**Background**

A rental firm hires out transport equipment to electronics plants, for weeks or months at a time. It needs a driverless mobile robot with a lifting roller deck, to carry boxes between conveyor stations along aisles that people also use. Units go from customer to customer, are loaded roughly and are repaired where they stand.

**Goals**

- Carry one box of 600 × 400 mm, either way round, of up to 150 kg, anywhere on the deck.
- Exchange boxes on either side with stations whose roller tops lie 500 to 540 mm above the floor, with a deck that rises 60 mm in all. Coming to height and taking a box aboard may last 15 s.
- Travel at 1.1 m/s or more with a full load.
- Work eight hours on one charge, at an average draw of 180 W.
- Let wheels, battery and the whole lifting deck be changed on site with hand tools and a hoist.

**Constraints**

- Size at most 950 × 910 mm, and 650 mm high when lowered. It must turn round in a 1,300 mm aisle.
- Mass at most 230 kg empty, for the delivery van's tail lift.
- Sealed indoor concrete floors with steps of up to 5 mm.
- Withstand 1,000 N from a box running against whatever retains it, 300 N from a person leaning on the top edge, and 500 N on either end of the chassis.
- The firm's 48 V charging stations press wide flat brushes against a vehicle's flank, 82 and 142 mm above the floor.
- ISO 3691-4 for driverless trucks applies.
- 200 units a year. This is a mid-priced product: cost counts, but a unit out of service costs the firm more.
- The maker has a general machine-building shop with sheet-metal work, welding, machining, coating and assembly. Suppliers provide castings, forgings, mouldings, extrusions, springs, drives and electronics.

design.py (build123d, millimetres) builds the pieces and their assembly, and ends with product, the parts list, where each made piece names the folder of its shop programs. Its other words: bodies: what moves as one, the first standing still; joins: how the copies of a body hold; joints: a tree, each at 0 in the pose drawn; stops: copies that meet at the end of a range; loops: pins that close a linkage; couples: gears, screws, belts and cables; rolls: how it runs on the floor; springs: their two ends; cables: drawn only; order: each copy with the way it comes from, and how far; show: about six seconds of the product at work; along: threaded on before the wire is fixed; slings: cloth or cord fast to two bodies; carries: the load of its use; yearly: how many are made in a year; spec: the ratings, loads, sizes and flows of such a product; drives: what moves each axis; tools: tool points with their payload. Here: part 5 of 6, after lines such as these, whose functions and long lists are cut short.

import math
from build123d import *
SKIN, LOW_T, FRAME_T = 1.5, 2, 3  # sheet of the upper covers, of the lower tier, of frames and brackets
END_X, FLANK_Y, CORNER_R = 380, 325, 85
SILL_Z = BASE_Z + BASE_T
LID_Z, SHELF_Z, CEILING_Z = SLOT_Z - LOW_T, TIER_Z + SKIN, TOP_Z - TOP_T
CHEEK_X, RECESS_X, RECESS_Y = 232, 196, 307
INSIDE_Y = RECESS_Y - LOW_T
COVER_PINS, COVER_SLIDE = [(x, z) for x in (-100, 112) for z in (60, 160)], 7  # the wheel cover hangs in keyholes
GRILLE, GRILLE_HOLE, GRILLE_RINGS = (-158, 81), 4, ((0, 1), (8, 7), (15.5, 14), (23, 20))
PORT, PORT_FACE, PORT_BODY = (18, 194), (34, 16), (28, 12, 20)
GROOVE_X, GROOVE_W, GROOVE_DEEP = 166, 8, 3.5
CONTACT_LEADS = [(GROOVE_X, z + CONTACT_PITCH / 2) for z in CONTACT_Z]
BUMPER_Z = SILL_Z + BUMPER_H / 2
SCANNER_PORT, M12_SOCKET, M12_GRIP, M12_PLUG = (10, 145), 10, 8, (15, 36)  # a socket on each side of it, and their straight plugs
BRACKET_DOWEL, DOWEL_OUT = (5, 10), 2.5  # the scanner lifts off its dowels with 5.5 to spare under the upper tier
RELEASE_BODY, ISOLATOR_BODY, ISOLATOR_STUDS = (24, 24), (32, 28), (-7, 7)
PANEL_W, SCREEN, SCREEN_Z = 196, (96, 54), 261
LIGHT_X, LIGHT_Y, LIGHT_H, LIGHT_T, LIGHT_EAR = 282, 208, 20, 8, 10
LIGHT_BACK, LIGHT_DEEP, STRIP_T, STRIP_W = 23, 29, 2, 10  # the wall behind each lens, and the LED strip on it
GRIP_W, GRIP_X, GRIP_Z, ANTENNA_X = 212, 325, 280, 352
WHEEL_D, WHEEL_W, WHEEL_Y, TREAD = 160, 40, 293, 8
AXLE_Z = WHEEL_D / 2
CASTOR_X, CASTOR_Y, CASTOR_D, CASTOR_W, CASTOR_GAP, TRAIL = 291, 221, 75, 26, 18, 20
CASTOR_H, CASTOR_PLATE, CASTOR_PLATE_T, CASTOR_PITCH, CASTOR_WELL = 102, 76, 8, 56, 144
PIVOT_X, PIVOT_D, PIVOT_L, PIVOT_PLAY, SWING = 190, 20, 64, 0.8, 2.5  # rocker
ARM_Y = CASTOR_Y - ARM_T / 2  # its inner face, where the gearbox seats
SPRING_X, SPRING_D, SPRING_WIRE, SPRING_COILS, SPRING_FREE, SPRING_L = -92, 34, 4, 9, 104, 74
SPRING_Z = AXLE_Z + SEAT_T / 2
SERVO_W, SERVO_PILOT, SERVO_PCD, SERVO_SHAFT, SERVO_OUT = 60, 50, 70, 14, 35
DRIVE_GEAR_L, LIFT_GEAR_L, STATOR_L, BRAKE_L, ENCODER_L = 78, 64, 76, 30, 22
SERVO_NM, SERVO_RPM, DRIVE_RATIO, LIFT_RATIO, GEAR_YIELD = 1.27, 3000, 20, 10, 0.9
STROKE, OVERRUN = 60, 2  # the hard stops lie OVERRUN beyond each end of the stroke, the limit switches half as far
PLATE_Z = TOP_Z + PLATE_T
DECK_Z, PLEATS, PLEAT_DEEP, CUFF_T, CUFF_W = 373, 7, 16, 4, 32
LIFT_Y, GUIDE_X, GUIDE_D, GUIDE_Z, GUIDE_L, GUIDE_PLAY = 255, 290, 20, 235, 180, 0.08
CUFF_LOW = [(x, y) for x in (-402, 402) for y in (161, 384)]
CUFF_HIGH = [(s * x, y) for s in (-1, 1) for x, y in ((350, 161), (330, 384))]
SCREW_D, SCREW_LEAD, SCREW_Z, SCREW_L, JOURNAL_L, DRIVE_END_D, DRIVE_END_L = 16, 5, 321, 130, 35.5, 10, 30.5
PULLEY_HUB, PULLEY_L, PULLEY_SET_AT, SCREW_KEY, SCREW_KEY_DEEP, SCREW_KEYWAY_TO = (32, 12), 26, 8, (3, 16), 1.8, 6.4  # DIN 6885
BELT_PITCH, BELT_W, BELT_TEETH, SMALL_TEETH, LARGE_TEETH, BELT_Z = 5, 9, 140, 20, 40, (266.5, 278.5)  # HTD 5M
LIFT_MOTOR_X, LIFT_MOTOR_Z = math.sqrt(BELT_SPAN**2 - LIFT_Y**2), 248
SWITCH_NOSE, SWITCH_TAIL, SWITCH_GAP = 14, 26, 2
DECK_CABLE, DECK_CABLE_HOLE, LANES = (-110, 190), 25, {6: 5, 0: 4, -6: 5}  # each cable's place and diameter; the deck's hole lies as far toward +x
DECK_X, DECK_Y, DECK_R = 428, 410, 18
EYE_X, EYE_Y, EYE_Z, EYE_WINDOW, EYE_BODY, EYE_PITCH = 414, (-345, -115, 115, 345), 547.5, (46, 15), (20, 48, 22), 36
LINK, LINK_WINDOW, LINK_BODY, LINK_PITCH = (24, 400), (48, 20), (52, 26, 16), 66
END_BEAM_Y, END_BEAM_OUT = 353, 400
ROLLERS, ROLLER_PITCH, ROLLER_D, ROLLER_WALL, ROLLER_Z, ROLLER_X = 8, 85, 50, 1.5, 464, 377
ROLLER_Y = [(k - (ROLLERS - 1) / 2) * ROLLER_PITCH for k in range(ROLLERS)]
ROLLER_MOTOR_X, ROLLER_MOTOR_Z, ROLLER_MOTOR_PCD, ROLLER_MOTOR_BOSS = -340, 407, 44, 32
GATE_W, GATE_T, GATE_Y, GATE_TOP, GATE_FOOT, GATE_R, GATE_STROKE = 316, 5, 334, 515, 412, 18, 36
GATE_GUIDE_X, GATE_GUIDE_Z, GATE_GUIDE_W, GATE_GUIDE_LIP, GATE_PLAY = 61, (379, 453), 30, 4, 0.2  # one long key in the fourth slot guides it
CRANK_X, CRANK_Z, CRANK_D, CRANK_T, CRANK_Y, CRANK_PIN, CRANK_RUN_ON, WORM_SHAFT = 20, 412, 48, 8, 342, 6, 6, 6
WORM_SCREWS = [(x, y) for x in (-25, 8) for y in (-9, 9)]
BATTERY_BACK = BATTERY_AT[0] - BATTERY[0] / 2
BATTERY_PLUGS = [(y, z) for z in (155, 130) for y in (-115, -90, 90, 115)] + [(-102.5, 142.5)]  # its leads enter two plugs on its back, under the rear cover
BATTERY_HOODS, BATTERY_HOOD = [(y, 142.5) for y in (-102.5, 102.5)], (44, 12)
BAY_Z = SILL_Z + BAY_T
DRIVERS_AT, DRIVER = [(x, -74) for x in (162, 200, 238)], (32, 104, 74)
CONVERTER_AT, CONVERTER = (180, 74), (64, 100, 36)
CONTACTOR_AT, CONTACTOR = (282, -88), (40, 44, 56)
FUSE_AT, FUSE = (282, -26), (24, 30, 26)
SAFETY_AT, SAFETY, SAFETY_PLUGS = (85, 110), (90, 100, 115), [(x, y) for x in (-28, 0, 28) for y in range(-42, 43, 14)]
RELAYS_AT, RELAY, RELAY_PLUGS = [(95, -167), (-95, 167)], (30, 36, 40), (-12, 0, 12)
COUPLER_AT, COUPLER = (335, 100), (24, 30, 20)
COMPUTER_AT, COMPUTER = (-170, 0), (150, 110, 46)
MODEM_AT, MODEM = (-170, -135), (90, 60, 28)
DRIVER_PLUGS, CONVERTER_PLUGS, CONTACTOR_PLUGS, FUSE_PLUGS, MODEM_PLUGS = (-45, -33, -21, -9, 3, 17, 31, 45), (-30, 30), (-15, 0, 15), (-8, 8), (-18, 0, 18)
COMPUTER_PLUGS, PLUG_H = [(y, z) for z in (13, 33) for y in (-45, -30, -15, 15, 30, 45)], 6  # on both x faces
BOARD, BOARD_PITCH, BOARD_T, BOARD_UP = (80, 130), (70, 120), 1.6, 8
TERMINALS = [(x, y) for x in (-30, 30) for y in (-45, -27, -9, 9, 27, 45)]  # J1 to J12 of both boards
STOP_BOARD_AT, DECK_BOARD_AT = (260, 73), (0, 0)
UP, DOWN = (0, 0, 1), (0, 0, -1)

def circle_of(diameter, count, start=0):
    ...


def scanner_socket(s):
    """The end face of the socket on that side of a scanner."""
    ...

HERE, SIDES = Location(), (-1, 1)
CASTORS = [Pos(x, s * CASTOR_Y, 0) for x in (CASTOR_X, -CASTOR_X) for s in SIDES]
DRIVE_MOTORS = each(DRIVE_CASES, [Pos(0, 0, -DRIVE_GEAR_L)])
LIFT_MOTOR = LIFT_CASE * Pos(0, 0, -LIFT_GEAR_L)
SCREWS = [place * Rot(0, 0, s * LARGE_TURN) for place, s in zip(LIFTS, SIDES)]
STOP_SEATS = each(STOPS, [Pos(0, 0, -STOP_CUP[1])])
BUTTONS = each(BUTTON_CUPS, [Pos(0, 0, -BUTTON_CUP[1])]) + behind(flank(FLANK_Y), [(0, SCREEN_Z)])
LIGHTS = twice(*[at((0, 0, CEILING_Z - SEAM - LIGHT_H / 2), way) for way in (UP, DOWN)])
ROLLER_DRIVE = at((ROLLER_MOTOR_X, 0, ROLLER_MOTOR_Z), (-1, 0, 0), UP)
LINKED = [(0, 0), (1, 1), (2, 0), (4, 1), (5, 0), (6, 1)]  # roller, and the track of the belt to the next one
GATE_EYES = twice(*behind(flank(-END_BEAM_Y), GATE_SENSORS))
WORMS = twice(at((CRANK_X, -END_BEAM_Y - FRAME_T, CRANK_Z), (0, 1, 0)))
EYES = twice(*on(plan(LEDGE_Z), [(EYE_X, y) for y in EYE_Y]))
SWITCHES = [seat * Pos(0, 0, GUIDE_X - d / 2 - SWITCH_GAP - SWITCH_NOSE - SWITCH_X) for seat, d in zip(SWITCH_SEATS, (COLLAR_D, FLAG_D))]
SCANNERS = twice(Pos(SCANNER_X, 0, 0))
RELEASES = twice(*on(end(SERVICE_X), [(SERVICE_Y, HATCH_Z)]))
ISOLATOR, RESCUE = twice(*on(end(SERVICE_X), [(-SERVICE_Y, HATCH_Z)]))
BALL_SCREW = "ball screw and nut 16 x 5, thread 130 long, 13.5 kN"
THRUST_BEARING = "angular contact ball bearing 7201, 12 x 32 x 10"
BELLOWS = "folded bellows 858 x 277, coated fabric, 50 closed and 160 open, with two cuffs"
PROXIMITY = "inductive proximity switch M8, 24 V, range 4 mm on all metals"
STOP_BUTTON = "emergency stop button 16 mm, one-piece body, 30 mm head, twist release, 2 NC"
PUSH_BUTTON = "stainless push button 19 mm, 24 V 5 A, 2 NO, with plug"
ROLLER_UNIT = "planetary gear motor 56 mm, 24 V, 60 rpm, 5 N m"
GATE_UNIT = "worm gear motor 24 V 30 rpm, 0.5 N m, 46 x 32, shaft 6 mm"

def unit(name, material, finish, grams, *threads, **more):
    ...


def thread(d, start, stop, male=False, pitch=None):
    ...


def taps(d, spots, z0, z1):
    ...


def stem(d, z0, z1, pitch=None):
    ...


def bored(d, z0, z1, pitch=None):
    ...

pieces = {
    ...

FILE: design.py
    "Stop button": unit(STOP_BUTTON, "PA6", "black plastic", 10, stem(16, 0, -12, 1)), "Stop button head": unit(STOP_BUTTON, "PA6", "#e02838 plastic", 6),
    "Stop button nut": unit("panel nut M16 x 1", "brass", "nickel", 4, bored(16, 0, 4, 1)),
    "Push button": unit(PUSH_BUTTON, "stainless steel 304", "stainless steel", 22, stem(19, 0, -16, 1)), "Push button cap": unit(PUSH_BUTTON, "stainless steel 304", "stainless steel", 4),
    **{name: unit("panel nut M19 x 1", "brass", "nickel", 4, bored(19, 0, 3, 1)) for name in ("Push button nut", "Service nut")},
    "Screw bearing outer": unit(THRUST_BEARING, "bearing steel", "ground steel", 26), "Screw bearing inner": unit(THRUST_BEARING, "bearing steel", "ground steel", 11),
    "Ball screw": unit(BALL_SCREW, "bearing steel", "bright steel", 240, stem(12, -JOURNAL_L, -22, 1)),
    "Ball nut": unit(BALL_SCREW, "bearing steel", "grey steel", 220),
    "Screw pulley": unit("timing pulley HTD 5M, 40 teeth, 9 mm belt, bore 10, keyway", "aluminium 6061", "aluminium", 130,
                         thread(4, (SCREW_KEYWAY_TO, 0, PULLEY_SET_AT), (PULLEY_HUB[0] / 2, 0, PULLEY_SET_AT))),
    "Motor pulley": unit("timing pulley HTD 5M, 20 teeth, 24 wide, bore 14, keyway", "steel", "blackened steel", 130, thread(4, (SERVO_SHAFT / 2, 0, 3), (12.5, 0, 3))),
    "Lift belt": unit("timing belt round-tooth 5 mm, 9 wide, endless, 700 long, 140 teeth", "rubber", "black rubber", 21, flexible=True),
    **{name: unit(PROXIMITY, "stainless steel 304", "stainless steel", 15, stem(8, -SWITCH_TAIL, SWITCH_NOSE, 1)) for name in ("Limit switch", "Gate sensor")},
    "Bellows": unit(BELLOWS, "fabric", "#141417 fabric", 350), "Bellows cuff": unit(BELLOWS, "aluminium", "#141417 paint", 640, *taps(4, CUFF_LOW + CUFF_HIGH, 0, CUFF_T)),
    "Skirt standoff": unit("male-female hexagon standoff M4 x 40 + 8, 7 across flats, brass", "brass", "brass", 14.4, stem(4, 0, -8), bored(4, 40, 32)),
    "Optical link": unit("infrared data link, 8 bit, 24 V 1 W", "PC", "#16121a plastic", 40),
    "Load sensor": unit("photoelectric sensor 24 V, looped RS-485, range 1 m", "PC", "#0c0e1a plastic", 25),
    # Elastic belts are sold by their fitted length, and are 6% shorter when slack.
    "Roller belt": unit("elastic ribbed belt 3 PJ 302", "rubber", "black rubber", 6, flexible=True),
    "Motor belt": unit("elastic ribbed belt 3 PJ 276", "rubber", "black rubber", 5, flexible=True),
    "Roller gearbox": unit(ROLLER_UNIT, "steel and zinc", "steel", 800, *taps(5, circle_of(ROLLER_MOTOR_PCD, 4, 45), 0, -10)),
    "Roller motor": unit(ROLLER_UNIT, "zinc steel", "grey zinc steel", 900), "Roller shaft": unit(ROLLER_UNIT, "steel C45", "steel", 35),
    "Gate gearbox": unit(GATE_UNIT, "zinc alloy", "zinc alloy", 95, *taps(3, WORM_SCREWS, 0, -5)),
    "Gate motor": unit(GATE_UNIT, "nickel steel", "nickel", 52), "Gate motor tags": unit(GATE_UNIT, "brass", "brass", 0.22), "Gate shaft": unit(GATE_UNIT, "steel", "steel", 8.6),
}


def share(k, *names, each=1):
    """The k-th run of so many copies of each of these pieces, counted from 0."""
    return [f"{name}-{k * each + n + 1}" for name in names for n in range(each)]


def one(name, k=0):
    return f"{name}-{k + 1}"


def every(count, *names):
    return share(0, *names, each=count)


def join(how, piece, *others):
    return [[other, piece, how] for other in others]


NAMES = ("right", "left")  # the -y and the +y side, driving toward +x
CASTOR_NAMES = [f"{place} {side}" for place in ("front", "rear") for side in NAMES]
PAIR = (0, 1)

bodies = {"chassis": ["Base plate-1"], "lift shaft": ["Lift shaft-1", "Key-3", "Motor pulley-1", "Motor pulley set screw-1"], "lift rotor": ["Lift rotor-1"],
          "roller drive": ["Roller shaft-1", "Roller pulley-1", "Roller pulley set screw-1"]}
bodies["deck"] = (every(1, "Motor plate", "Deck floor", "Floor grommet", "Deck board", "Board hood", "Roller gearbox", "Roller motor", "Middle guard", "Switch collar") + every(3, "Stop collar")
                  + every(2, "Frame grommet", "Motor arm", "Motor plate washer", "Motor plate screw", "Nip guard") + every(4, "Nip guard screw") + every(8, "Roller shim")
                  + every(2, "Side frame", "Ledge grommet", "Lift beam", "End beam", "Skirt", "Optical link", "Wall", "Wall liner", "Fascia", "Guide rail", "Ball nut", "Nut carrier", "Motor belt", "Gate gearbox", "Gate motor", "Gate motor tags")
                  + every(2, "Screw cap", "Gate guide") + every(4, "Post socket", "Hood stud", "Hood nut", "Gate sensor") + every(6, "Gate screw") + every(10, "Gate nut") + every(14, "Guard screw")
                  + every(4, "Wall boss", "Post pad", "Access plug", "Beam grommet", "Guide post", "Collar screw", "Guide post screw", "Nut carrier screw", "Skirt pocket", "Wall screw", "Roller motor screw")
                  + every(6, "Fascia screw", "Fascia nut", "Rail stud", "Rail nut", "Roller belt", "Finger guard", "Gate stud", "Gate spacer")
                  + every(8, "Ball nut screw", "Upper cuff screw", "Skirt standoff", "Standoff nut", "Skirt screw", "Load sensor", "Gate sensor nut", "Gate motor screw")
                  + every(16, "Socket screw", "Sensor screw", "Roller bearing inner", "Roller stub", "Stub circlip", "Roller screw")
                  + share(1, "Stop cup", "Stop button", "Stop button head", "Stop button nut", each=2) + share(1, "Board standoff", "Board screw", each=4)
                  + share(3, "Panel stud", "Panel nut", each=4) + ["Bellows cuff-2", "Bellows cuff-4"])
joints = [{"name": "lift", "type": "slide", "on": "chassis", "moves": "deck", "at": [0, 0, DECK_Z], "axis": UP, "range": [-OVERRUN, STROKE + OVERRUN]}]
couples, stops, loops, springs = [], [], [], []


def hinge(name, parent, place, axis, **more):
    joints.append({"name": name, "type": "hinge", "on": parent, "moves": name, "at": list(place), "axis": axis, **more})


for k, (side, s) in enumerate(zip(NAMES, SIDES)):
    bodies[f"{side} rocker"] = (share(k, "Rocker arm", "Pivot tube", "Castor shelf", "Spring seat", "Hub housing", "Drive gearbox", "Drive stator", "Drive brake", "Drive encoder", "Castor plate")
                                + share(k, "Pivot bush", "Hub bearing outer", each=2) + share(k, "Hub screw", "Castor screw", each=4))
    bodies[f"{side} wheel"] = share(k, "Axle", "Axle circlip", "Wheel core", "Tyre", "Drive shaft", "Key") + share(k, "Hub bearing inner", each=2) + share(k, "Wheel screw", each=6)
    bodies[f"{side} rotor"] = share(k, "Drive rotor")
    bodies[f"{side} screw"] = share(k, "Ball screw", "Screw spacer", "Lock nut", "Screw pulley", "Pulley key", "Pulley circlip", "Screw pulley set screw") + share(k, "Screw bearing inner", each=2)
    bodies[f"{side} crank"] = share(k, "Gate shaft", "Gate crank", "Crank pin", "Crank set screw")
    bodies[f"{side} gate"] = share(k, "Gate")
    hinge(f"{side} rocker", "chassis", (PIVOT_X, s * CASTOR_Y, AXLE_Z), [0, 1, 0], range=[-SWING, SWING], holds_by="load")
    hinge(f"{side} wheel", f"{side} rocker", (0, s * WHEEL_Y, AXLE_Z), [0, 1, 0])
    hinge(f"{side} rotor", f"{side} rocker", (0, s * (ARM_Y - DRIVE_GEAR_L), AXLE_Z), [0, 1, 0])
    hinge(f"{side} screw", "chassis", (0, s * LIFT_Y, SCREW_Z), UP)
    hinge(f"{side} crank", "deck", (-s * CRANK_X, s * END_BEAM_Y, CRANK_Z), [0, -s, 0], range=sorted((0, -s * 180)))  # a sensor stops it at each dead centre
    joints.append({"name": f"{side} gate", "type": "slide", "on": "deck", "moves": f"{side} gate", "at": [-s * GATE_GUIDE_X, s * GATE_Y, CRANK_Z], "axis": UP, "range": sorted((0, s * GATE_STROKE))})
    loops.append({"between": [f"{side} gate", f"{side} crank"], "at": [-s * CRANK_X, s * GATE_Y, CRANK_Z - s * GATE_STROKE / 2], "axis": [0, 1, 0], "type": "slot", "along": [1, 0, 0]})
    stops += [{"joint": f"{side} rocker", "at": -SWING, "between": share(k, "Rocker arm", "Rocker buffer")}, {"joint": f"{side} rocker", "at": SWING, "between": share(k, "Spring seat", "Spring post")}]
    springs.append({"copy": one("Rocker spring", k), "from": [f"{side} rocker", [SPRING_X, s * CASTOR_Y, SPRING_Z]], "to": ["chassis", [SPRING_X, s * CASTOR_Y, SPRING_Z + SPRING_L]]})
    couples += [{"follows": f"{side} rotor", "drive": f"{side} wheel", "ratio": DRIVE_RATIO, "between": share(k, "Drive rotor", "Drive shaft"), "unit": True},
                {"follows": f"{side} screw", "drive": "lift", "ratio": -360 / SCREW_LEAD, "between": share(k, "Ball screw", "Ball nut"), "unit": True}]
for k, name in enumerate(CASTOR_NAMES):
    x, y, _ = CASTORS[k].position
    bodies[f"{name} swivel"] = share(k, "Castor fork")
    bodies[f"{name} castor"] = share(k, "Castor hub") + share(k, "Castor tread", each=2)
    hinge(f"{name} swivel", f"{NAMES[k]} rocker" if k < 2 else "chassis", (x, y, CASTOR_H), UP)
    hinge(f"{name} castor", f"{name} swivel", (x + TRAIL, y, CASTOR_D / 2), [0, 1, 0])
for name in ("lift shaft", "lift rotor"):
    hinge(name, "chassis", (LIFT_MOTOR_X, 0, LIFT_MOTOR_Z), UP)
hinge("roller drive", "deck", (ROLLER_MOTOR_X, 0, ROLLER_MOTOR_Z), [1, 0, 0])
for k, y in enumerate(ROLLER_Y):
    bodies[f"roller {k + 1}"] = share(k, "Roller tube", "Roller head", "Roller cap", "Roller pin") + share(k, "Roller bearing outer", each=2)
    hinge(f"roller {k + 1}", "deck", (0, y, ROLLER_Z), [1, 0, 0])
stops += [{"joint": "lift", "at": -OVERRUN, "between": ["Deck floor-1", "Guide bush-2"]}, {"joint": "lift", "at": STROKE + OVERRUN, "between": ["Stop collar-1", "Guide bush-3"]}]
couples += [{"follows": "lift shaft", "drive": "right screw", "between": ["Motor pulley-1", "Screw pulley-1"], "belt": "Lift belt-1"},
            {"follows": "left screw", "drive": "lift shaft", "between": ["Screw pulley-2", "Motor pulley-1"], "belt": "Lift belt-2"},
            {"follows": "lift rotor", "drive": "lift shaft", "ratio": LIFT_RATIO, "between": ["Lift rotor-1", "Lift shaft-1"], "unit": True}]
couples += [{"follows": f"roller {k + 4}", "drive": "roller drive", "between": [one("Roller head", k + 3), "Roller pulley-1"], "belt": one("Motor belt", k)} for k in PAIR]
for belt in (2, 1, 0, 3, 4, 5):
    k = LINKED[belt][0]
    driven, driver = (k, k + 1) if k < 3 else (k + 1, k)
    couples.append({"follows": f"roller {driven + 1}", "drive": f"roller {driver + 1}", "between": [one("Roller head", driven), one("Roller head", driver)], "belt": one("Roller belt", belt)})

# Welds are MIG fillets and stitches; straps and hatch frames are spot welded. Panels, lights and magnets are bonded with acrylic adhesive.
# Every screw in metal has medium thread locker; the gates' screws, which clamp acetal, have nylon-insert nuts.
joins = join("weld", "Base plate-1", *every(4, "Pivot lug"), *every(2, "Castor bridge")) + join("weld", "Upper floor-1", *every(2, "Neck", "Floor rib"))
joins += join("weld", "Deck floor-1", *every(2, "Skirt")) + join("weld", "Top plate-1", "Jack lug-1")
joins += join("glue", "Panel carrier-1", "Display panel-1") + join("glue", "Panel carrier-2", "Switch panel-1")
joins += join("press", "Panel carrier-1", *share(2, "Panel stud", each=4)) + join("press", "Upper floor-1", *every(4, "Shelf stud"))
joins += join("press", "Electronics plate-1", *share(0, "Board standoff", each=4)) + join("press", "Deck floor-1", *share(1, "Board standoff", each=4), *every(4, "Hood stud"))
joins += join("press", "Motor hanger-1", "Hanger nut-1")
for k in PAIR:
    joins += join("weld", one("Rocker arm", k), *share(k, "Pivot tube", "Castor shelf", "Spring seat")) + join("press", one("Pivot tube", k), *share(k, "Pivot bush", each=2))
    joins += join("press", one("Axle", k), *share(k, "Hub bearing inner", each=2))
    joins += join("press", one("Scanner bracket", k), *share(k, "Bracket dowel", each=2)) + join("press", one("Lift plate", k), *share(k, "Plate dowel", each=2))
    joins += join("overmould", one("Wheel core", k), one("Tyre", k)) + join("press", one("Gate crank", k), one("Crank pin", k)) + join("press", *share(k, "Charging plate", "Charging plate insert"))
    joins += join("weld", one("Side wall", k), *share(k, "Cover strap", each=2), one("Cover boss", k)) + join("press", one("Side wall", k), *share(k, "Panel stud", "Foot nut", each=4)) + join("snap", one("Side wall", k), one("Service port", k))
    joins += join("weld", one("Wheel cover", k), *share(k, "Cover pin", each=4)) + join("weld", one("End cover", k), *share(k, "End lid", "Hatch frame"))
    joins += join("press", one("End beam", k), *share(k, "Standoff nut", each=4), *share(k, "Fascia nut", each=3))
    joins += join("weld", one("Lift beam", k), *share(k, "Post pad", each=2), one("Motor arm", k))
    joins += join("weld", one("Post", k), *share(k, "Post web", "Castor gusset")) + join("weld", one("Post", k + 2), one("Post web", k)) + join("weld", *share(k, "Castor bridge", "Bridge lug"))
    joins += join("glue", one("Hatch frame", k), *share(k, "Hatch magnet", each=2)) + join("magnet", one("Hatch", k), *share(k, "Hatch magnet", each=2))
    joins += join("weld", one("Upper wall", k), *share(k, "Upper rim", "Grip pocket", "Stop cup"), *share(k, "Button cup", each=2))
    joins += join("press", one("Upper rim", k), *share(k, "Upper nut", each=6)) + join("press", one("Panel carrier", k), *share(k + 6, "Upper nut", each=2))
    joins += join("glue", one("Upper wall", k), *share(k, "Corner light", each=2))
    joins += join("weld", one("Side frame", k), *every(2, "Lift beam", "End beam"), *share(k, "Wall boss", each=2)) + join("weld", one("Wall", k), one("Wall liner", k))
    joins += join("weld", one("Skirt", k), one("Stop cup", k + 2), *share(k, "Skirt pocket", each=2)) + join("press", one("Skirt", k), *share(k + 6, "Panel stud", each=2))
    joins += join("press", one("Guide rail", k), *share(k, "Rail stud", each=3)) + join("glue", one("Bellows", k), *share(k, "Bellows cuff", each=2))
    joins += join("snap", one("Side wall", k), *share(k, "Wall grommet", each=2)) + join("snap", one("End beam", k), *share(k, "Beam grommet", each=2))
    joins += [[*share(k, *pair), "snap"] for pair in (("Ledge grommet", "Side frame"), ("Frame grommet", "Side frame"), ("Axle circlip", "Axle"), ("Pivot circlip", "Pivot pin"),
                                                      ("Cartridge circlip", "Screw cartridge"), ("Pulley circlip", "Ball screw"))]
joins += join("snap", "Deck floor-1", "Floor grommet-1", *every(4, "Access plug")) + join("snap", "Lift plate-2", "Plate grommet-1")
joins += [[bush, one("Guide housing", k), "press"] for k in range(4) for bush in share(k, "Guide bush", each=2)]
joins += [[*share(k, "LED strip", "Corner light"), "glue"] for k in range(4)]
joins += [[*share(k, "Stub circlip", "Roller stub"), "snap"] for k in range(2 * ROLLERS)]
for k in range(ROLLERS):
    joins += join("crimp", one("Roller tube", k), *share(k, "Roller head", "Roller cap")) + join("press", one("Roller tube", k), one("Roller pin", k))
    joins += [[ring, plug, "press"] for ring, plug in zip(share(k, "Roller bearing outer", each=2), share(k, "Roller head", "Roller cap"))]


def put(copies, way=None, travel=40):
    copies = [copies] if isinstance(copies, str) else copies
    return {"put": copies, **({"from": list(way), "travel": travel} if way else {})}


def group(name, way, travel, *steps):
    """Built aside, then put in."""
    return [{"group": name, "steps": list(steps)}, put(f"@{name}", way, travel)]


def x_way(s):
    return (s, 0, 0)


def y_way(s):
    return (0, s, 0)


def slipped_on(belts):
    """A belt is looped over the free ends of its two wheels. That move is"""
    return [{"put": [belt], "in_place": "threaded"} for belt in belts]


def castor(k):
    screws = share(k % 2, "Castor screw" if k < 2 else "Bridge screw", each=4)
    return [put(share(k, "Castor plate", "Castor fork", "Castor hub") + share(k, "Castor tread", each=2), DOWN, 80), put(screws, UP)]


def button(name, k, out):
    moving = f"{name} head" if name == "Stop button" else f"{name} cap"
    return [put(share(k, name, moving), out, 65), put(share(k, f"{name} nut"), [-v for v in out], 28)]


def rocker(k, s):
    out, inward, bearings = y_way(s), y_way(-s), [share(2 * k + n, "Hub bearing outer", "Hub bearing inner") for n in PAIR]
    return group(f"rocker {k + 1}", UP, 150,
                 put(one("Rocker arm", k)), put(one("Pivot tube", k), out, 70), put(one("Castor shelf", k), UP), put(one("Spring seat", k), x_way(-1)),
                 put(one("Pivot bush", 2 * k), out), put(one("Pivot bush", 2 * k + 1), inward),
                 *group(f"hub {k + 1}", out, 40, put(one("Axle", k)), put(bearings[1], inward, 70), put(one("Hub housing", k), inward, 70), put(bearings[0], inward), put(one("Axle circlip", k), inward)),
                 *group(f"drive {k + 1}", inward, 50, put(share(k, "Drive gearbox", "Drive stator", "Drive brake", "Drive encoder", "Drive rotor", "Drive shaft")), put(one("Key", k), x_way(1))),
                 put(share(k, "Hub screw", each=4), out, 90),
                 *group(f"wheel {k + 1}", out, 50, put(one("Wheel core", k)), {"put": [one("Tyre", k)], "in_place": "poured"}),
                 put(share(k, "Wheel screw", each=6), out),
                 *castor(k)) + [put(one("Pivot pin", k), out, 95), put(one("Pivot circlip", k), inward, 10), put(share(k, "Pivot set screw", each=2), UP),
                                put(one("Rocker spring", k), UP), put(one("Spring post", k), UP, 120), put(one("Spring post screw", k), DOWN)]


def trestle_steps(k, s):
    return [*group(f"trestle {k + 1}", UP, 160, put(one("Post", k)), put(one("Post web", k), x_way(1)), put(one("Post", k + 2), x_way(1)), put(one("Castor gusset", k), x_way(-1))),
            put([one("Post screw", k), one("Post screw", k + 2)], DOWN), put(share(k, "Gusset screw", each=2), y_way(s))]


def flank_steps(k, s):
    out, inward = y_way(s), y_way(-s)
    return [*group(f"flank {k + 1}", out, 60, put(one("Side wall", k)), put(share(k, "Cover strap", each=2), inward), put(one("Cover boss", k), out), put(share(k, "Panel stud", each=4), out),
                   put(share(k, "Foot nut", each=4), UP, 8), put(share(k, "Wall grommet", each=2), out), put(one("Speaker", k), inward, 15), put(share(k, "Panel nut", each=4), inward, 12)),
            put(share(k, "Foot screw", each=4), DOWN), put(one("Service port", k), out)]


def wheel_cover_steps(k, s):
    out, inward = y_way(s), y_way(-s)
    charger = group(f"charger {k + 1}", out, 20, put(one("Charging plate", k)), put(one("Charging plate insert", k), inward), put(share(k, "Charging contact", each=2), out),
                    put(share(k, "Contact bush", each=2), inward), put(share(k, "Contact screw", each=4), inward))
    return [{"group": f"wheel cover {k + 1}", "steps": [put(one("Wheel cover", k)), put(share(k, "Cover pin", each=4), inward), *charger, put(one("Charging plate screw", k), inward)]},
            {"put": [f"@wheel cover {k + 1}"], "path": [[s * COVER_SLIDE, 0, 0], [0, s * 40, 0]]}, put(one("Wheel cover screw", k), out)]


def panel_steps(k, s):
    out, inward = y_way(s), y_way(-s)
    fittings = ([put(share(2, "Panel stud", each=4), out), put("Display-1", inward), put(share(2, "Panel nut", each=4), inward), put("Display panel-1", out)],
                [put("Switch panel-1", out), *button("Push button", 4, out)])[k]
    return [*group(f"panel {k + 1}", out, 40, put(one("Panel carrier", k)), put(share(k + 6, "Upper nut", each=2), UP, 8), *fittings), put(share(k + 6, "Upper screw", each=2), DOWN, 20)]


def upper_wall_steps(k, s):
    out, inward = x_way(s), x_way(-s)
    rim = group(f"rim {k + 1}", DOWN, 20, put(one("Upper rim", k)), put(share(k, "Upper nut", each=6), UP, 8))
    return [*group(f"upper wall {k + 1}", out, 300, put(one("Upper wall", k)), *rim, put(one("Grip pocket", k), inward), put(share(k, "Button cup", each=2), inward), put(one("Stop cup", k), y_way(s)),
                   put(share(k, "Corner light", each=2), UP), put(share(k, "LED strip", each=2), UP), *button("Stop button", k, y_way(-s)), *button("Push button", 2 * k, out), *button("Push button", 2 * k + 1, out),
                   put(one("Antenna", k), UP), put(one("Antenna nut", k), DOWN, 15)),
            put(share(k, "Upper screw", each=6), DOWN, 20)]


def scanner_steps(k, s):
    switches = [one("Brake release switch", k), ("Isolator-1", "Rescue socket-1")[k]]
    return [{"group": f"scanner {k + 1}", "steps": [put(one("Scanner bracket", k)), put(share(k, "Bracket dowel", each=2), UP), put(one("Scanner", k), x_way(s)), put(share(k, "Scanner screw", each=2), x_way(-s))]},
            {"put": [f"@scanner {k + 1}"], "path": [[0, 0, DOWEL_OUT + 0.2], [s * 80, 0, 0]]}, put(share(2 * k, "Bracket screw", each=2), UP, 20),
            *group(f"service {k + 1}", x_way(s), 70, put(one("Service bracket", k)), put(switches, x_way(-s)), put(share(k, "Service nut", each=2), x_way(s))),
            put(share(2 * k + 1, "Bracket screw", each=2), UP, 20), put(one("Scanner plug", k), y_way(s), 20), put(one("Network plug", k), y_way(-s), 20)]


def end_cover_steps(k, s):
    inward, screws = x_way(-s), share(k, "Bumper screw", each=6)
    return [*group(f"end cover {k + 1}", x_way(s), 220, put(one("End cover", k)), put(one("End lid", k), UP), put(one("Hatch frame", k), inward), put(share(k, "Hatch magnet", each=2), inward),
                   put(share(k, "Bumper rail", "Bumper"), x_way(s), 160), put(screws[0], y_way(s)), put(screws[1], y_way(-s)), put(screws[2:], inward)),
            put(share(2 * k, "End cover screw", each=2), y_way(-s)), put(share(2 * k + 1, "End cover screw", each=2), y_way(s)), put(one("Hatch", k), x_way(s))]


def screw_steps(k):
    side = tuple(SCREWS[k].x_axis.direction)
    return [*group(f"ball screw {k + 1}", UP, 80,
                   put(share(k, "Ball screw", "Ball nut")), put(one("Nut carrier", k), UP, 120), put(share(k, "Ball nut screw", each=4), DOWN),
                   *group(f"cartridge {k + 1}", DOWN, 80, put(one("Screw cartridge", k)), *[put(share(2 * k + n, "Screw bearing outer", "Screw bearing inner"), UP) for n in PAIR], put(one("Cartridge circlip", k), UP)),
                   put(one("Screw spacer", k), DOWN, 60), put(one("Lock nut", k), DOWN, 60)),
            put(share(k, "Cartridge screw", each=4), DOWN), put(one("Pulley key", k), side, 10), put(one("Screw pulley", k), DOWN), put(one("Pulley circlip", k), DOWN, 10), put(one("Screw pulley set screw", k), side)]


def roller_end(k, plug, s):
    return group(f"roller end {k + 1}", x_way(s), 40, put(plug), put(share(k, "Roller bearing outer", "Roller bearing inner"), x_way(s)), put(one("Roller stub", k), x_way(s)), put(one("Stub circlip", k), x_way(-s)))


def roller_bed():
    """The rollers are laid in a comb jig, where the belts go over their free heads and the motor is hung, raised, in its two slack belts. All are lowered together;
    the motor plate's screws, reached between the rollers, then draw those two belts tight. The guards come last."""
    rollers = [step for k in range(ROLLERS) for step in group(f"roller set {k + 1}", UP, 60, put(one("Roller tube", k)), *roller_end(2 * k, one("Roller head", k), -1),
                                                              *roller_end(2 * k + 1, one("Roller cap", k), 1), put(one("Roller pin", k), y_way(1)))]
    motor = group("roller motor", DOWN, 60, put("Motor plate-1"), put(every(1, "Roller gearbox", "Roller motor", "Roller shaft"), x_way(1)), put(every(4, "Roller motor screw"), x_way(-1), 20),
                  put("Roller pulley-1", x_way(-1), 50), put("Roller pulley set screw-1", UP))
    screws = every(2 * ROLLERS, "Roller screw")
    return [*group("roller bed", UP, 170, *rollers, *motor, *slipped_on(every(6, "Roller belt") + every(2, "Motor belt"))), put(screws[::2], x_way(-1)), put(screws[1::2], x_way(1)),
            put(every(ROLLERS, "Roller shim"), UP, 80), put(every(2, "Motor plate washer"), UP), put(every(2, "Motor plate screw"), UP, 100),
            {"put": every(6, "Finger guard") + ["Middle guard-1"], "path": [[60, 0, 0], [0, 0, 60]]}, put(every(14, "Guard screw"), x_way(-1))]


def gate_steps(k, s):
    out, inward = y_way(s), y_way(-s)
    screws, nuts, sensor_nuts = share(k, "Gate screw", each=3), share(k, "Gate nut", each=5), share(k, "Gate sensor nut", each=4)
    return [put(share(k, "Gate gearbox", "Gate motor", "Gate motor tags", "Gate shaft"), out), put(share(k, "Gate motor screw", each=4), inward, 20),
            *group(f"crank set {k + 1}", inward, 20, put(one("Gate crank", k)), put(one("Crank pin", k), inward)), put(one("Crank set screw", k), (0, 0, s)),
            put(sensor_nuts[1::2], inward, 10), put(share(k, "Gate sensor", each=2), out), put(sensor_nuts[::2], out),
            *group(f"gate set {k + 1}", inward, 20, put(one("Gate", k)), put(one("Gate guide", k), DOWN, 80), put(share(k, "Gate stud", each=3), inward), put(share(k, "Gate spacer", each=3), out)),
            put(screws[0], inward), put(screws[1:], out), put(nuts[3:], inward, 15), put(one("Nip guard", k), inward, 20), put(share(k, "Nip guard screw", each=2), inward, 45), put(nuts[:3], out),
            put(share(k, "Skirt standoff", each=4), out), put(share(k, "Beam grommet", each=2), out)]


def beam_steps(k, s):
    return [*group(f"lift beam {k + 1}", x_way(-1), 40, put(one("Lift beam", k)), put(share(k, "Post pad", each=2), UP), put(one("Motor arm", k), y_way(-s))),
            *group(f"end beam {k + 1}", x_way(-1), 40, put(one("End beam", k)), put(share(k, "Standoff nut", each=4), y_way(-s)), put(share(k, "Fascia nut", each=3), DOWN))]


def guide_steps(k):
    return group(f"guide {k + 1}", DOWN, 80, put(one("Guide housing", k)), put(one("Guide bush", 2 * k), DOWN), put(one("Guide bush", 2 * k + 1), UP))


def steps(make, signs=SIDES):
    return [step for k, s in enumerate(signs) for step in make(k, s)]


# Service: the hatches open the brake release buttons, the isolator and the rescue socket; the end covers open the electronics bay and the battery.
# The battery is charged in place. When it is worn out, its two plugs are pulled and it is drawn out by its grip; the rear service bracket and scanner lie aside on their leads,
#   and the dowels give the scanner its aim again.
# One screw from outside frees a wheel cover, which swings aside on the slack of its two leads and bares the wheel.
# Six screws in the scanner slot free an upper wall, which slides off once its leads are unplugged. The rear one opens computer and modem, the front one the lift's drive,
#   and each a limit switch; the two panels then come off too, and bare the screws' pulleys.
# The lift's belts are tensioned with the deck down on its hard stop and the front upper wall off: the hanger's two front screws are eased, and the jack screw is turned
#   while a belt is plucked. Its travel lengthens or shortens each span by 3.
# Four screws under the access plugs free lift and deck as one unit, which is hoisted by the holes in its side frames; all its leads unplug in the front bay.
# Two screws free a wall, which bares the rollers' screws. To change a roller or motor belt, the guards slide out, the motor plate is unscrewed, and rollers and motor are lifted in the comb jig.
# Each weldment is welded and coated before it joins this order; here its welding stands among the other steps
ENDS = (1, -1)
order = [
    put("Base plate-1"), put(every(4, "Pivot lug") + every(2, "Castor bridge"), UP), put(every(2, "Bridge lug"), UP), put(every(2, "Rocker buffer"), UP), *castor(2), *castor(3),
    *steps(rocker), *steps(trestle_steps), *steps(flank_steps),
    put("Battery tray-1", UP), put("Battery strap-1", UP), put(every(4, "Battery screw"), UP),
    put("Battery-1", x_way(-1), 340), put(every(2, "Battery stop"), UP), put(every(4, "Battery stop screw"), UP),
    *group("electronics", UP, 100, put("Electronics plate-1"), put(share(0, "Board standoff", each=4), DOWN), put(every(1, "Contactor", "Main fuse"), UP),
           *[put(share(k, "Servo driver", "Driver plugs"), UP) for k in range(3)], put(every(1, "Converter", "Converter plugs"), UP),
           put(every(12, "Unit screw"), UP), put("Stop board-1", UP), put(share(0, "Board screw", each=4), UP)),
    put(every(4, "Bay screw"), UP), put(every(1, "Safety controller", "Safety plugs"), UP), put(every(2, "Charge relay") + ["Loom coupler-1"], UP), put(every(20, "Unit screw")[12:], UP),
    *steps(scanner_steps, ENDS),
    *group("upper tier", UP, 60, put("Upper floor-1"), put(every(2, "Neck"), DOWN), put(every(2, "Floor rib"), UP), put(every(4, "Shelf stud"), DOWN),
           put(["Computer-1", *every(2, "Computer plugs")], UP), put("Modem-1", UP), put(every(4, "Shelf nut"), UP), *[{"put": [trim], "in_place": "threaded"} for trim in every(2, "Edge trim")]),
    put(every(4, "Post spacer"), UP, 90),

    *group("lift", UP, 270, put("Top plate-1"), put("Jack lug-1", DOWN), put(every(2, "Lift plate"), UP), put(every(4, "Plate dowel"), UP), put(every(8, "Lift plate screw"), DOWN), put("Plate grommet-1", UP),
           *[step for k in range(4) for step in guide_steps(k)], put(every(16, "Guide housing screw"), DOWN),
           *screw_steps(0), *screw_steps(1),
           *group("lift drive", DOWN, 60, put(every(1, "Lift gearbox", "Lift stator", "Lift brake", "Lift encoder", "Lift rotor", "Lift shaft")), put("Key-3", x_way(-1)),
                  *group("hanger", UP, 50, put("Motor hanger-1"), put("Hanger nut-1", x_way(-1), 10)), put(every(4, "Lift motor screw"), UP), put("Motor pulley-1", UP), put("Motor pulley set screw-1", x_way(1), 20)),
           *slipped_on(every(2, "Lift belt")), put(every(2, "Hanger sleeve", "Hanger washer"), DOWN), put(every(4, "Hanger screw"), DOWN), put("Hanger washer-3", x_way(1)), put("Jack screw-1", x_way(1), 90),
           put(every(4, "Guide post"), UP, 140), put(every(3, "Stop collar") + ["Switch collar-1"], DOWN), put(every(4, "Collar screw"), DOWN),
           put(every(2, "Switch bracket"), DOWN, 90), put(every(4, "Switch bracket screw"), DOWN),
           *steps(lambda k, s: [put(one("Limit switch nut", 2 * k + 1), y_way(s)), put(one("Limit switch", k), x_way(-s), 50), put(one("Limit switch nut", 2 * k), x_way(-s))], ENDS)),
    put(every(4, "Top screw"), UP, 110),
    *[put([one("Bellows", k), *share(k, "Bellows cuff", each=2)], UP, 150) for k in PAIR], put(every(8, "Lower cuff screw"), DOWN),
    *group("deck", UP, 100, put("Side frame-1"), *steps(beam_steps), put("Side frame-2", x_way(-1)),
           *steps(lambda k, s: [put(share(k, "Wall boss", each=2), x_way(s), 50), put(one("Frame grommet", k), x_way(s))], ENDS), *steps(gate_steps),
           *group("tub", DOWN, 80, put("Deck floor-1"),
                  *steps(lambda k, s: [put(one("Skirt", k), UP, 80), put(share(k, "Skirt pocket", each=2), y_way(-s)), put(one("Stop cup", k + 2), x_way(s))]),
                  *steps(lambda k, s: [put(share(k + 6, "Panel stud", each=2), y_way(s)), put(one("Optical link", k), y_way(-s)), put(share(k + 6, "Panel nut", each=2), y_way(-s))]),
                  put(share(1, "Board standoff", each=4) + every(4, "Hood stud"), DOWN), put("Deck board-1", UP), put(share(1, "Board screw", each=4), UP), put("Floor grommet-1", UP)),
           *steps(lambda k, s: [put(share(k, "Skirt screw", each=4), y_way(s)), *button("Stop button", k + 2, x_way(-s))])),
    put(every(4, "Post socket") + every(2, "Screw cap"), UP, 100), put(every(4, "Guide post screw", "Nut carrier screw") + every(16, "Socket screw") + every(8, "Upper cuff screw"), UP, 250),
    put(every(4, "Access plug"), UP), put("Board hood-1", UP, 60), put(every(4, "Hood nut"), UP), *roller_bed(),
    put(every(2, "Fascia"), UP, 70), put(every(6, "Fascia screw"), UP),
    *steps(lambda k, s: [*group(f"rail {k + 1}", x_way(-s), 20, put(one("Guide rail", k)), put(share(k, "Rail stud", each=3), x_way(-s))), put(share(k, "Rail nut", each=3), x_way(s))], ENDS),
    put(every(2, "Ledge grommet") + every(8, "Load sensor"), UP), put(every(16, "Sensor screw"), UP),
    *steps(lambda k, s: [*group(f"wall {k + 1}", UP, 150, put(one("Wall", k)), put(one("Wall liner", k), x_way(-s))), put(share(k, "Wall screw", each=2), x_way(s))], ENDS),
    *steps(panel_steps), *steps(upper_wall_steps, ENDS), *steps(wheel_cover_steps), *steps(end_cover_steps, ENDS),
]

# Supply rails:
#   48 V, 60 A: battery, isolator, main fuse, contactor, then from driver to driver (10 mm2, links 6 mm2); the return goes straight to the battery.
#   48 V, 6 A: from behind the main fuse to the converter, which has its own fuse.
#   48 V, 30 A, 6 mm2: each charging plate to the battery, through a relay of its own. The computer closes only the docked side's, so the aisle side stays dead.
#     It sends the robot to its charger with a fifth of the charge left.
#   48 V, 10 A, 1.5 mm2: the rescue socket to the battery's diode inlet. A hand charger there wakes and charges a flat battery, with no relay or computer in its way.
#   24 V, 2.9 A on a 5 A fuse of the stop board: the safety controller, which feeds scanners and contactor, and the computer, which feeds modem, display, lights,
#     charge relays and the deck's sensors.
#   24 V, 0.9 A on a 3 A fuse: the brakes. Two relays cut the wheels' in plus and in minus; their cores run on from the drivers' motor plugs to the stop board, where a suppressor clamps them.
#     Two more cut the lift's, which is fed through its driver's brake output: it opens only while the lift moves, and closes at once if that driver trips.
#   24 V, 4.2 A at most on a 5 A fuse, cut by two relays in series: deck board, whose bridges limit the roller motor (2.9 A) and both gate motors (0.65 A).
# Drivers 1, 2 and 3 work the right wheel, the left wheel and the lift; each has a motor and brake cable (10 A, 30 A peak) and an encoder cable.
# The lift's two limit switches go to its driver, which ramps to rest within 0.3 mm.
# The safety controller has a two-channel input for each scanner's outputs, each bumper, each flank's stop button and the deck's pair of them (14 inputs). It reads the four end buttons,
#   the wheels' and the lift's ready contacts, the mirror contacts of the contactor and of three pairs of relays (10), and both wheels' encoders.
#   It works six relays, the contactor, two torque-off channels and a quick stop each for the wheels and for the lift, and four field inputs on each scanner (21 outputs).
#   No stop passes through the computer. A scanner's field, a bumper, a stop button or a driver's fault drops the wired quick stops, and the drivers ramp down by themselves at 1.2 m/s2.
#   Torque goes off and the brakes close when the ramp's time is up (1.1 s from 1.26 m/s), whatever the encoders read, and at once if a wheel runs 0.1 m/s above the ramp.
#   The fields are switched by speed and direction; the longest is 1.1 m, for 0.8 m of reaction and braking. The wheels stand braked while lift or rollers work.
#   The docking field is allowed only at 0.1 m/s, watched to 0.12: a bumper then switches in 3 mm, and the robot stands 9.6 mm later, within the rubber's 15.
#   A stop button or a bumper also drops the deck's motors at once, and the contactor with the torque. All then stays off until an end button is pressed and let go, with the mirror contacts closed.
#   Both buttons of one end, held, let the robot creep at 0.1 m/s off a pressed bumper or out of a field; no stop button can be overridden.
# Either release button opens the two wheel brakes, never the lift's, and bars a restart. With a flat battery it is fed 24 V from the rescue socket's other two poles.
# The button on the left panel switches the battery on and off.
# The computer reads four gate sensors and, over RS-485, eight load sensors and two optical links. It drives only with both gates seen up, and runs the rollers with one seen down.
# It talks to drivers and battery over CAN, and to safety controller, scanners and modem over Ethernet. There is no fan. Each pin-out has a plug of its own size or coding.
BEND = 3.6  # radius over a cable's diameter
RED, BLACK, GREY, ORANGE, GREEN = "red rubber", "black rubber", "grey rubber", "orange rubber", "green rubber"


def leg(d, start, moves, stop, body="chassis"):
    """Each move, such as z150 or x, goes along one axis to that coordinate or to the stop's; corners are rounded."""
    corners = [Vector(start)]
    for move in moves.split():
        spot, k = list(corners[-1]), "xyz".index(move[0])
        spot[k] = float(move[1:] or stop[k])
        corners.append(Vector(spot))
    corners[-1] = Vector(stop)
    ways = [(b - a).normalized() for a, b in zip(corners, corners[1:])]
    room = [(b - a).length / (1 if k in (0, len(ways) - 1) else 2) for k, (a, b) in enumerate(zip(corners, corners[1:]))]
    points = [(corners[0], ways[0])]
    for k, corner in enumerate(corners[1:-1]):
        r = min(BEND * d, room[k], room[k + 1])
        points += [(corner - ways[k] * r, ways[k]), (corner + ways[k + 1] * r, ways[k + 1])]
    points.append((corners[-1], ways[-1]))
    return [[body, list(p), list(way)] for k, (p, way) in enumerate(points) if k == 0 or (p - points[k - 1][0]).length > 0.01]


def wire(d, finish, start, moves, stop, body="chassis"):
    return {"d": d, "finish": finish, "through": leg(d, start, moves, stop, body)}


def to_rocker(side, d, finish, start, moves, stop):
    """Its last bend hangs free, and takes up the rocker's swing."""
    *fixed, _, (_, plug, way) = leg(d, start, moves, stop)
    return {"d": d, "finish": finish, "through": [*fixed, [f"{side} rocker", plug, way]]}


def to_deck(lane, start, below, above, stop):
    """Up through the lift plate, in a free loop round the ball screw inside the bellows, and up through the deck's floor."""
    d = LANES[lane]
    x, y, z = DECK_CABLE[0] - lane, DECK_CABLE[1] + 110, (PLATE_Z + DECK_Z) / 2
    return {"d": d, "finish": BLACK, "through": leg(d, start, f"{below} z y", (x, y, z)) + leg(d, (-x, y, z), f"y{DECK_CABLE[1]} {above}", stop, "deck")}


def point(place, x=0, y=0, z=0):
    return tuple((place * Pos(x, y, z)).position)


def plug(middle, size, y, aside=0, base=BAY_Z):
    return middle[0] + aside, middle[1] + y, base + size[2] + PLUG_H


def driver(n, k, aside=0):
    """Plugs: plus, minus, torque off, CAN, motor and brake, encoder, encoder output or limit inputs, then quick stop, ready contact and brake supply."""
    return plug(DRIVERS_AT[n], DRIVER, DRIVER_PLUGS[k], aside)


def fuse(k, aside=0):
    return plug(FUSE_AT, FUSE, FUSE_PLUGS[k], aside)


def contactor(k):
    return plug(CONTACTOR_AT, CONTACTOR, CONTACTOR_PLUGS[k])


def converter(k, aside=0):
    return plug(CONVERTER_AT, CONVERTER, CONVERTER_PLUGS[k], aside)


def safety(k):
    return plug(SAFETY_AT, SAFETY, *SAFETY_PLUGS[k][::-1], SILL_Z)


def charge_relay(n, k):
    """Plugs: one pole, the coil, the other pole."""
    return plug(RELAYS_AT[n], RELAY, RELAY_PLUGS[k], base=SILL_Z)


def coupler(k):
    return plug(COUPLER_AT, COUPLER, FUSE_PLUGS[k], base=SILL_Z)


def isolator(k):
    return point(ISOLATOR, -ISOLATOR_BODY[0] / 2 - 4, ISOLATOR_STUDS[k], -ISOLATOR_BODY[1] / 2)


def service_lead(place, s):
    return point(place, s * RELEASE_BODY[0] / 2, 0, -RELEASE_BODY[1] / 2)


def modem(k):
    return plug(MODEM_AT, MODEM, MODEM_PLUGS[k], base=SHELF_Z)


def battery(k):
    """Leads: minus, plus, on-off, CAN, minus and plus of the right, plus and minus of the left charging plate, then the rescue socket's pair."""
    return BATTERY_BACK - BATTERY_HOOD[1], *BATTERY_PLUGS[k]


def computer(s, k):
    return COMPUTER_AT[0] + s * (COMPUTER[0] / 2 + PLUG_H), COMPUTER_AT[1] + COMPUTER_PLUGS[k][0], SHELF_Z + COMPUTER_PLUGS[k][1]


def stop_board(j, aside=0):
    return point(Pos(*STOP_BOARD_AT, SILL_Z + BOARD_UP) * Pos(0, aside), *TERMINALS[j - 1], BOARD_T)


def deck_board(j, aside=0):
    return point(Pos(*DECK_BOARD_AT, DECK_Z + BOARD_UP) * Pos(aside, 0), *TERMINALS[j - 1], BOARD_T)


def power_socket(motor):
    return point(motor, SERVO_W / 2 + 12, 0, 14 - STATOR_L)


def encoder_socket(motor):
    return point(motor, SERVO_W / 2 + 12, 0, -STATOR_L - BRAKE_L - ENCODER_L / 2)


def contact(s, k):
    return -s * GROOVE_X, s * (FLANK_Y - 4), CONTACT_LEADS[k][1]


def scanner(k, s):
    """The front or the rear one's supply and signal plug, or with s = -1 its Ethernet plug."""
    return point(SCANNERS[k] * scanner_socket(s).location, z=M12_PLUG[1])


def light(k):
    x, y, z = point(LIGHTS[k], LIGHT_X + 6, LIGHT_BACK - 1.5 - FLANK_Y)
    return x, y, z - STRIP_W / 2


def eye(s, k, end_, x=6, z=17):
    return point(EYES[k + 2 - 2 * s], x, end_ * EYE_BODY[1] / 2, z)


def gate_tag(k, s):
    return point(WORMS[k], -70.5, 8 * s, -12.5)


def gate_sensor(k):
    return point(GATE_EYES[k], z=END_BEAM_Y - GATE_Y - GATE_T - SWITCH_GAP - SWITCH_NOSE - SWITCH_TAIL)


cables = [
    *[wire(d, finish, driver(n, k, 3), "z140 x z", driver(n + 1, k, -3)) for n in PAIR for k, d, finish in ((0, 4.5, RED), (1, 4.5, BLACK), (3, 3, GREEN))],
    *[wire(3, GREY, driver(0, k, 3), "z140 x z", driver(1, k, -3)) for k in (2, 7)],
    *[wire(3, GREY, eye(s, k, 1), "y", eye(s, k + 1, -1), "deck") for s in SIDES for k in range(3)],
    # Power
    wire(6, RED, battery(1), "x-330 y-50 z100 y-140 z140 x z y", isolator(0)),
    wire(6, RED, isolator(1), "y-60 x z130 y z", fuse(1)),
    wire(6, RED, fuse(0, 3), "z125 x245 z175 x z135 y z", contactor(2)),
    wire(6, RED, contactor(0), "z145 y-65 x y z", driver(2, 0, 3)),
    wire(6, BLACK, battery(0), "x-340 y-155 x y z", driver(0, 1, -3)),
    wire(3, RED, fuse(0, -4), "z95 y-15 x y z", converter(0, 3)),
    wire(3, BLACK, driver(2, 1, 3), "z140 x260 y x z", converter(0, -3)),
    wire(5, BLACK, converter(1), "z105 y155 x y z", stop_board(12)),
    wire(3, GREY, point(BUTTONS[4], z=-28), "y285 z235 y80 x-45 z y140 x-325 y x", battery(2)),
    # Charging
    wire(4.5, BLACK, contact(-1, 0), "y-270 z x195 y-160 x-345 y x", battery(4)),
    wire(4.5, RED, contact(-1, 1), "y-260 x195 y x z", charge_relay(0, 0)),
    wire(4.5, RED, charge_relay(0, 2), "z145 x-340 z175 y z x", battery(5)),
    wire(4.5, BLACK, contact(1, 0), "y260 x-210 y145 z x-330 y x", battery(7)),
    wire(4.5, RED, contact(1, 1), "y280 z100 x-125 y x z", charge_relay(1, 2)),
    wire(4.5, RED, charge_relay(1, 0), "z x-335 y x", battery(6)),
    wire(4, GREY, point(RESCUE, 0, RELEASE_BODY[0] / 2, -RELEASE_BODY[1] / 2), "z115 y z x", battery(8)),
    wire(3, GREY, charge_relay(0, 1), "z165 x-45 y-50 z x-70 y x", computer(1, 1)),
    wire(3, GREY, charge_relay(1, 1), "z215 x-10 y z x", computer(1, 10)),
    # Servo motors
    to_rocker("right", 7, ORANGE, driver(0, 4, -2), "z210 y-125 x y z", power_socket(DRIVE_MOTORS[0])),
    to_rocker("right", 5, GREEN, driver(0, 5), "z140 x y z", encoder_socket(DRIVE_MOTORS[0])),
    to_rocker("left", 7, ORANGE, driver(1, 4, -2), "z210 x y z", power_socket(DRIVE_MOTORS[1])),
    to_rocker("left", 5, GREEN, driver(1, 5), "z150 x y z", encoder_socket(DRIVE_MOTORS[1])),
    wire(7, ORANGE, driver(2, 4), "z165 y-115 x z y", power_socket(LIFT_MOTOR)),
    wire(5, GREEN, driver(2, 5), "z160 x135 y-90 z x y", encoder_socket(LIFT_MOTOR)),
    wire(3, GREY, point(SWITCHES[0], z=-SWITCH_TAIL), "x220 z250 y z140 x z", driver(2, 6, 3)),
    wire(3, GREY, point(SWITCHES[1], z=-SWITCH_TAIL), "x-160 y x-45 z185 x215 z135 x z", driver(2, 6, -3)),
    # Brakes
    wire(3, GREY, stop_board(7, -4), "z120 x z140 y z", driver(0, 4, 5)),
    wire(3, GREY, stop_board(7, 0), "z85 x z135 y z", driver(1, 4, 5)),
    wire(3, GREY, stop_board(7, 4), "z135 y x z", driver(2, 7, 3)),
    wire(4, GREY, service_lead(RELEASES[0], 1), "y70 x y z", stop_board(8)),
    wire(4, GREY, service_lead(RELEASES[1], 1), "y-150 z150 x230 y z80 x z", stop_board(9)),
    wire(3, GREY, service_lead(RESCUE, -1), "y155 z120 y175 x270 y z70 x z", stop_board(10)),
    # Safety controller
    wire(4, GREY, stop_board(5), "z175 y x z", safety(20)),
    wire(4, GREY, stop_board(3), "z90 x140 y z175 x z", safety(19)),
    wire(3, GREY, driver(0, 2, -3), "z170 x180 y x z", safety(14)),
    wire(3, GREY, driver(2, 2), "z145 x170 y z170 x z", safety(15)),
    wire(3, GREY, driver(0, 7, -3), "z185 y x z", safety(16)),
    wire(3, GREY, driver(2, 7, -3), "z180 y x z", safety(17)),
    wire(3, GREY, contactor(1), "z140 y-50 z175 x60 y x z", safety(9)),
    wire(3, GREEN, driver(0, 6), "z175 x180 y50 x y z", safety(7)),
    wire(3, GREEN, driver(1, 6), "z180 y x z", safety(8)),
    wire(5, GREY, scanner(0, 1), "y x145 z175 x z", safety(18)),
    wire(5, GREY, scanner(1, 1), "y-145 x25 z180 y x z", safety(6)),
    wire(4, GREY, (END_X, 0, BUMPER_Z), "x365 y90 z175 x y z", safety(13)),
    wire(4, GREY, (-END_X, 0, BUMPER_Z), "x-365 y z175 x z", safety(5)),
    wire(4, GREY, point(STOP_SEATS[0], z=-30), "y-15 z175 y x z", safety(0)),
    wire(4, GREY, point(STOP_SEATS[1], z=-30), "y255 z230 y85 x-40 z205 y x z", safety(4)),
    wire(3, GREY, point(BUTTONS[0], z=-28), "x335 y x", point(BUTTONS[1], -3, z=-28)),
    wire(3, GREY, point(BUTTONS[1], 3, z=-28), "x190 y90 z190 y x105 z170 x z", safety(10)),
    wire(3, GREY, point(BUTTONS[3], z=-28), "x-335 y x", point(BUTTONS[2], 3, z=-28)),
    wire(3, GREY, point(BUTTONS[2], -3, z=-28), "x-50 y90 z185 y x z", safety(3)),
    wire(4, GREEN, safety(2), "z210 x-15 y z x", computer(1, 11)),
    # Computer
    wire(4, GREY, stop_board(6), "z170 x-35 y z x", computer(1, 5)),
    wire(5, BLACK, coupler(0), "z170 y130 x-40 y75 z x-270 y x", computer(-1, 5)),
    wire(3, GREEN, driver(0, 3, -3), "z150 x190 z x-75 y x", computer(1, 0)),
    wire(3, GREEN, battery(3), "x-325 z175 x-205 y z210 x-50 z x", computer(1, 3)),
    wire(4, GREY, (-SCREEN[0] / 2 - 2, 12 - FLANK_Y, SCREEN_Z), "x-65 z285 y z x", computer(1, 7)),
    wire(4, GREEN, scanner(0, -1), "y-90 z175 x-50 z y x", computer(1, 6)),
    wire(4, GREY, (-PORT[0], RECESS_Y - PORT_BODY[2], PORT[1]), "y z x", computer(1, 4)),
    wire(3, GREY, (16 - GRILLE[0], INSIDE_Y - 14, GRILLE[1]), "x185 z165 y145 x-40 y z x", computer(1, 9)),
    wire(4, GREEN, scanner(1, -1), "y140 x-45 y z x", computer(1, 2)),
    wire(4, GREY, (PORT[0], PORT_BODY[2] - RECESS_Y, PORT[1]), "y x-10 z x", computer(1, 8)),
    wire(3, GREY, (GRILLE[0] - 16, 14 - INSIDE_Y, GRILLE[1]), "x-185 y-140 x-40 y-95 z x-260 y x", computer(-1, 1)),
    wire(2.5, GREY, light(0), "z235 y-280 x-260 z y x", computer(-1, 7)),
    wire(2.5, GREY, light(1), "z x270 y60 x-260 y x", computer(-1, 11)),
    wire(2.5, GREY, light(2), "z x-270 y x", computer(-1, 10)),
    wire(2.5, GREY, light(3), "z275 x-260 y z x", computer(-1, 8)),
    wire(4, GREEN, modem(2), "z285 x-275 z y x", computer(-1, 9)),
    wire(3, BLACK, (ANTENNA_X, 0, GRIP_Z - 12), "z250 x225 y x-125 z270 x z", modem(1)),
    wire(3, BLACK, (-ANTENNA_X, 0, GRIP_Z - 12), "z255 x-280 y z285 x z", modem(0)),
    # Up to the deck
    to_deck(6, stop_board(11), "z80 y70 x225 z230 y190 x", "z410 y x z", deck_board(11)),
    to_deck(0, safety(12), "z175 x50 y95 x-45 z275 x y190", "z420 x325 y305 z380 y z x", point(STOP_SEATS[2], -3, z=-30)),
    to_deck(-6, coupler(1), "z80 x220 y75 z240 x y190", "z415 y x z", deck_board(5)),
    # In the deck
    wire(4, GREY, point(STOP_SEATS[2], 3, z=-30), "x345 z380 x370 z420 y-300 x-360 z380 y z x", point(STOP_SEATS[3], z=-30), "deck"),
    wire(2.4, BLACK, deck_board(9, -1.5), "z410 y35 x-170 y z x", point(ROLLER_DRIVE, -17, 0, -159.5), "deck"),
    wire(2.4, RED, deck_board(9, 1.5), "z405 x-25 y-30 x-90 z y x", point(ROLLER_DRIVE, 17, 0, -159.5), "deck"),
    wire(2, BLACK, deck_board(4, -1.5), "z410 y-40 x-85 z425 x-335 y-310 x-190 y z405 x-65 z x", gate_tag(0, -1), "deck"),
    wire(2, RED, deck_board(4, 1.5), "z405 x-90 y-115 x-350 z425 y-315 x-195 y z390 x-65 z x", gate_tag(0, 1), "deck"),
    wire(2, BLACK, deck_board(6, -1.5), "z405 x125 y185 z x330 y305 x190 y385 x130 y x", gate_tag(1, -1), "deck"),
    wire(2, RED, deck_board(6, 1.5), "z410 x100 y200 z425 x315 y305 x195 y z x", gate_tag(1, 1), "deck"),
    wire(2.5, GREY, deck_board(7, -1.5), "z410 x-85 z425 x-330 y-305 x-185 y-395 z410 x z y", gate_sensor(0), "deck"),
    wire(2.5, GREY, deck_board(7, 1.5), "z405 y-65 x375 z420 y-305 x190 y-395 z x y", gate_sensor(1), "deck"),
    wire(2.5, GREY, deck_board(10, 1.5), "z410 x120 y195 z425 x320 y340 z410 x185 z y390 x y", gate_sensor(2), "deck"),
    wire(2.5, GREY, deck_board(10, -1.5), "z405 y35 x-325 z420 y305 x-190 y395 z x y", gate_sensor(3), "deck"),
    wire(3, GREY, deck_board(1), "z405 x85 z425 x365 y-300 x185 y z x", (LINK[0] + LINK_BODY[0] / 2, SKIN + 12 - DECK_Y, LINK[1] - 8), "deck"),
    wire(3, GREY, deck_board(3), "z405 x-85 z425 y35 x-330 y305 x-195 y z x", (-LINK[0] - LINK_BODY[0] / 2, DECK_Y - SKIN - 12, LINK[1] - 8), "deck"),
    wire(3, GREY, deck_board(8), "z410 x370 y115 x y0 z y", eye(1, 2, -1, 0, 14), "deck"),
    wire(3, GREY, deck_board(2), "z410 x-90 y-120 x y0 z y", eye(-1, 2, -1, 0, 14), "deck"),
]

WHEEL_NM = SERVO_NM * DRIVE_RATIO * GEAR_YIELD
LIFT_REDUCTION = LIFT_RATIO * LARGE_TEETH / SMALL_TEETH
